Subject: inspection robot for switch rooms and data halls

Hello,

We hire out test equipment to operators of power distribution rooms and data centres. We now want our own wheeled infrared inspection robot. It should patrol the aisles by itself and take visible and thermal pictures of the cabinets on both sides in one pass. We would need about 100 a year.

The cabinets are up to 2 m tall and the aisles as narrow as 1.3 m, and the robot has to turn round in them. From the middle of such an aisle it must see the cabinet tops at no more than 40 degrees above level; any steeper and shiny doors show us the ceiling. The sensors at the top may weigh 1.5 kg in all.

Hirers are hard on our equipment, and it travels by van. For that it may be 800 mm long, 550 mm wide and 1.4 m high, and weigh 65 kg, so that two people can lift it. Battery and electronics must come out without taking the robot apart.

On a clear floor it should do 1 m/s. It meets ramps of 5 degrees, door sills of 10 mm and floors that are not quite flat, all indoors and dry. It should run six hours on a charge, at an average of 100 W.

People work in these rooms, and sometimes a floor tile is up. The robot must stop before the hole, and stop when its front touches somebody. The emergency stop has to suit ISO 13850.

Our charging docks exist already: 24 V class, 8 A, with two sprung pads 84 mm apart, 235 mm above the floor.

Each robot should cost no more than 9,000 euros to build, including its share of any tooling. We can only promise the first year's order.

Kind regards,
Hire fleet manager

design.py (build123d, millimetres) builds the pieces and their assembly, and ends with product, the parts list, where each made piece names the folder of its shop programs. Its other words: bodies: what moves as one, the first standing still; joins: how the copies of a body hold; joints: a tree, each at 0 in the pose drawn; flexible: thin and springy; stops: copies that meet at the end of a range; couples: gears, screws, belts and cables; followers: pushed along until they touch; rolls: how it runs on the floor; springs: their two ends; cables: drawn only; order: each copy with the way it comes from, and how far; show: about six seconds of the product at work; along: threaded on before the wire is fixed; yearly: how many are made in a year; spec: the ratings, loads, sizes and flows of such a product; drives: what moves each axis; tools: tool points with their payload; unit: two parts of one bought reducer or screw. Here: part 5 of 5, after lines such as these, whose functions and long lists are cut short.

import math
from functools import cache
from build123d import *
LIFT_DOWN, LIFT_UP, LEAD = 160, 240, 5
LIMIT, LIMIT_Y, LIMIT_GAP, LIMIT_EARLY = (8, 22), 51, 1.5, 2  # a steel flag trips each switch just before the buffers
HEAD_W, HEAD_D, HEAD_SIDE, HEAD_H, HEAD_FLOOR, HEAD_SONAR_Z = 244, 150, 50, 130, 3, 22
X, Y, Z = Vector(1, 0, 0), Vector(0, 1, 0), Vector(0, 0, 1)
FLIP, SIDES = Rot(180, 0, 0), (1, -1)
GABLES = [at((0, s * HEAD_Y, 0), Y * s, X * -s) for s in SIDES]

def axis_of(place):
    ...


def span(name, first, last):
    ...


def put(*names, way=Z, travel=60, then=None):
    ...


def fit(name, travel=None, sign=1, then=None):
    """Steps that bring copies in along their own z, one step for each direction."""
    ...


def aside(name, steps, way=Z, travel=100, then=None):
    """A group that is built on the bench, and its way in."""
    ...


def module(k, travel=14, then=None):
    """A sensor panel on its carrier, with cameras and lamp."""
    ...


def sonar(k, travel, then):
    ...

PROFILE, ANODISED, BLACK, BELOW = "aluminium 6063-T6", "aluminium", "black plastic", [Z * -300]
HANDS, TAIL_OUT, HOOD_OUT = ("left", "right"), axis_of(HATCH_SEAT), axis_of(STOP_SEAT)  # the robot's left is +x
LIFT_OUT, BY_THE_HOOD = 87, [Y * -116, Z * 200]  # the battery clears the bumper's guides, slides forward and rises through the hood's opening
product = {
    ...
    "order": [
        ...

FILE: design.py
        *fit("Guide screw"),
        *aside("chin", [put("Chin"), *fit(span("Skin clinch nut", 5, 7)), *fit(span("Drop stud", 1, 4), sign=-1), *fit(("Drop sensor", 1, 2)),
                        *fit(span("Drop nut", 1, 4))], travel=140), *fit(span("Skin screw", 5, 7)),
        *aside("bumper", [put("Bumper bar"), *fit("Bumper rod"), *fit("Rod buffer", 70), *fit("Bumper spring", 70)], -Y, 130), put("Bumper yoke"), *fit("Yoke screw"),
        *fit("Setting screw"), *fit("Setting nut"),
        *aside("top plate", [put("Top plate"), put("Pillar"), *fit(span("Pillar nut", 1, 4)), *fit(("Duct bush", 1))]), *fit("Top plate screw"),
        *aside("shell", [
            put("Shell top"), put("Hood ledge", way=-Z),
            *aside("left side", [put("Left side"), *fit(span("Skin clinch nut", 1, 2), 5)], X),
            *aside("right side", [put("Right side"), *fit(span("Skin clinch nut", 3, 4), 5)], -X),
            *aside("nose", [put("Nose"), *fit(span("Shell stud", 1, 6), sign=-1)], -Y),
            put("Rear liner", way=Y, travel=260),
            *aside("tail", [put("Tail"), *fit(span("Skin clinch nut", 8, 15))], Y),
            *(put(name, way=-X * s, travel=80, then=BELOW) for name, s in zip(("Left liner", "Right liner"), SIDES)),
            *(sonar(k, 80, [Z * 200]) for k in (1, 2)), *fit("Range sensor"), *fit(span("Shell nut", 1, 6), 40, then=[Z * 200]),
            put("Beacon base", "Beacon lens"), *fit(("Panel nut", 5), 30, then=BELOW)], travel=400),
        *aside("tail hatch", [
            put("Tail hatch"), *fit(span("Shell stud", 7, 10), sign=-1), *fit("Fan stud", 25, -1), *fit(("Drop stud", 5, 6), sign=-1),
            put("Fan frame", "Fan rotor", "Speaker", ("Drop sensor", 3), way=-TAIL_OUT), *fit(span("Shell nut", 7, 14)), *fit(("Drop nut", 5, 6)),
            *fit("Dock plate"), *fit("Dock screw"),
            *fit("Dock contact", 40), *fit("Contact washer", 20), *fit(("Contact nut", 1, 2)), put("Ring terminal", "Ring sleeve", way=-TAIL_OUT), *fit(("Contact nut", 3, 4)),
            put("Switch barrel", "Switch knob", "Release barrel", "Release head", "Charge socket", "Antenna", way=TAIL_OUT), *fit(("Panel nut", 2, 3, 4, 6)),
            *fit("Switch contacts", sign=-1), *fit("Release contacts", sign=-1)], TAIL_OUT),
        *fit(span("Lid screw", 1, 8)),
        *fit(span("Skin screw", 1, 4)), put("Handle"), *fit("Handle screw"),
        put("Plinth spacer"), *aside("plinth", [put("Plinth"), *fit("Lidar clinch nut"), put("Lidar", way=-Z, travel=100), *fit("Lidar screw")], travel=120),
        *fit("Plinth screw"), put("Cable duct", travel=120),
        *aside("lift", [
            put("Spine"), put("Rail", way=-Y), *fit("Rail screw"), put("Rail block", travel=450),
            *aside("carriage", [put("Carriage"), *fit("Limit flag"), *fit("Flag screw")], -Y), *fit("Block screw"), *fit("Limit switch", 30), *fit("Limit nut"),
            *aside("foot plate", [put("Foot plate"), *fit(("Duct bush", 2))], -Z, 60), *fit(span("Spine screw", 1, 4)), *fit("Lower buffer", 7),
            *aside("screw drive", [
                put("Lift motor", "Lift brake", "Lift encoder", "Lift rotor"), put("Coupling"), put("Motor mount"), *fit("Motor screw"),
                *aside("screw", [
                    put("Bearing housing"), *(put(("Fixed bearing inner", k), ("Fixed bearing outer", k)) for k in (1, 2)), put(("Bearing cap", 1)),
                    put("Ball screw", "Ball nut"), *fit("Nut spacer", 35), *fit("Lock nut", 30), put(("Mast plug", 1), travel=320), *fit("Ball nut screw"),
                    put("Screw steady"), put("Top bearing inner", "Top bearing outer"), *fit("Screw circlip"), put(("Bearing cap", 2)), *fit("Steady screw")]),
                *fit("Housing screw"), *fit("Set screw", 30),
                put(("Motor leg", 1), way=X), put(("Motor leg", 2), way=-X), *fit(span("Leg screw", 1, 4))], -Y, 120),
            put("Mast", travel=520), *fit("Mast screw", 80), put(("Mast plug", 2)), *fit("Plug screw"),
            *fit(span("Leg screw", 5, 8)),  # only now that the mast has lined the screw up with the rail
            *fit("Chain bracket"), *fit("Bracket screw"),
            *fit("Lift drive"), *fit("Network switch"), *fit("Column unit screw"), *fit("Chain anchor"), *fit("Anchor screw"), *fit("Chain end"), *fit("Chain screw")]),
        *fit(span("Pillar nut", 5, 8)),
        *aside("collar", [put("Collar"), put("Guide pad", "Upper buffer", way=-Z), *fit("Pad screw")], travel=300), *fit(span("Spine screw", 5, 8)),
        *aside("cap", [put("Column cap"), put("Wiper", way=-Z)], travel=270), *fit("Cap screw"),
        *aside("head floor", [put("Head floor"), put("Grommet")]), *fit("Head screw"),
        *aside("head", [put("Head hood"), *fit(span("Cover clinch nut", 5, 8), 5, then=[Y * HEAD_D]), *fit(span("Cover stud", 13, 24), sign=-1), *fit("Ridge stud", sign=-1),
                        *(step for k in (1, 2) for step in aside(f"gable {k}", [put(("Head gable", k)), *fit(("Cover stud", 23 + 2 * k, 24 + 2 * k), sign=-1)],
                                                                 axis_of(GABLES[k - 1]))),
                        *(step for k in (3, 4) for step in (*module(k, 20, BELOW), *fit(span("Cover nut", 4 * k + 1, 4 * k + 4), 25, then=BELOW))),
                        *(sonar(k, 25, BELOW) for k in range(3, 7)), *fit(span("Cover nut", 21, 28), 25, then=BELOW), *fit("Head hub", HEAD_H), *fit("Ridge nut", HEAD_H)]),
        *fit("Hood screw"),
        # What follows comes off again for service, with the rest left standing
        *aside("column cover", [put("Column cover"), *fit(("Cover clinch nut", 1, 3)), *fit(("Cover stud", 1, 2, 3, 4, 9, 10, 11, 12), sign=-1),
                                *aside("corner angle", [put("Corner angle"), *fit(span("Cover clinch nut", 9, 11))], -X),
                                *module(1), *module(5), *fit(("Cover nut", 1, 2, 3, 4, 9, 10, 11, 12), 10)], X, 45, [Y * -220]),
        *aside("column side", [put("Column side"), *fit(("Cover clinch nut", 2, 4)), *fit(span("Cover stud", 5, 8), sign=-1), *module(2),
                               *fit(span("Cover nut", 5, 8), 10)], -X),
        put("Back cover", way=Y), *fit("Cover screw"),
        put("Battery", travel=LIFT_OUT, then=BY_THE_HOOD),
        *aside("bridge", [put("Battery bridge"), put("Battery pad", way=-Z, travel=140)], travel=280), *fit("Bridge screw"),
        *aside("hood", [put("Hood"), *fit(span("Shell stud", 11, 14), sign=-1), put("Hood stay", way=-HOOD_OUT), *fit(span("Skin clinch nut", 16, 17)),
                        *fit(span("Shell nut", 15, 18)), put("Stop ground", way=HOOD_OUT), put("Stop barrel", "Stop head", way=HOOD_OUT), *fit(("Panel nut", 1)), *fit("Stop contacts", sign=-1)], HOOD_OUT, 120),
        *fit(span("Lid screw", 9, 10)),
    ],
    "show": [
        {"move": {"lift": 2 * LIMIT_EARLY - LIFT_DOWN}, "seconds": 1},
        {"move": {"roll": 500}, "seconds": 1.5},
        {"move": {"lift": LIFT_UP - 2 * LIMIT_EARLY}, "seconds": 1.5},
        {"light": True, "seconds": 0.7},
        {"move": {"lift": 2 * LIMIT_EARLY - LIFT_DOWN}, "seconds": 1},
        {"move": {"roll": 0}, "seconds": 0.8},
        {"move": {"lift": 0}, "seconds": 0.5},
    ],
    "spec": {"grams": 55000, "volts": 24, "watts": 100, "run_hours": 6},
}
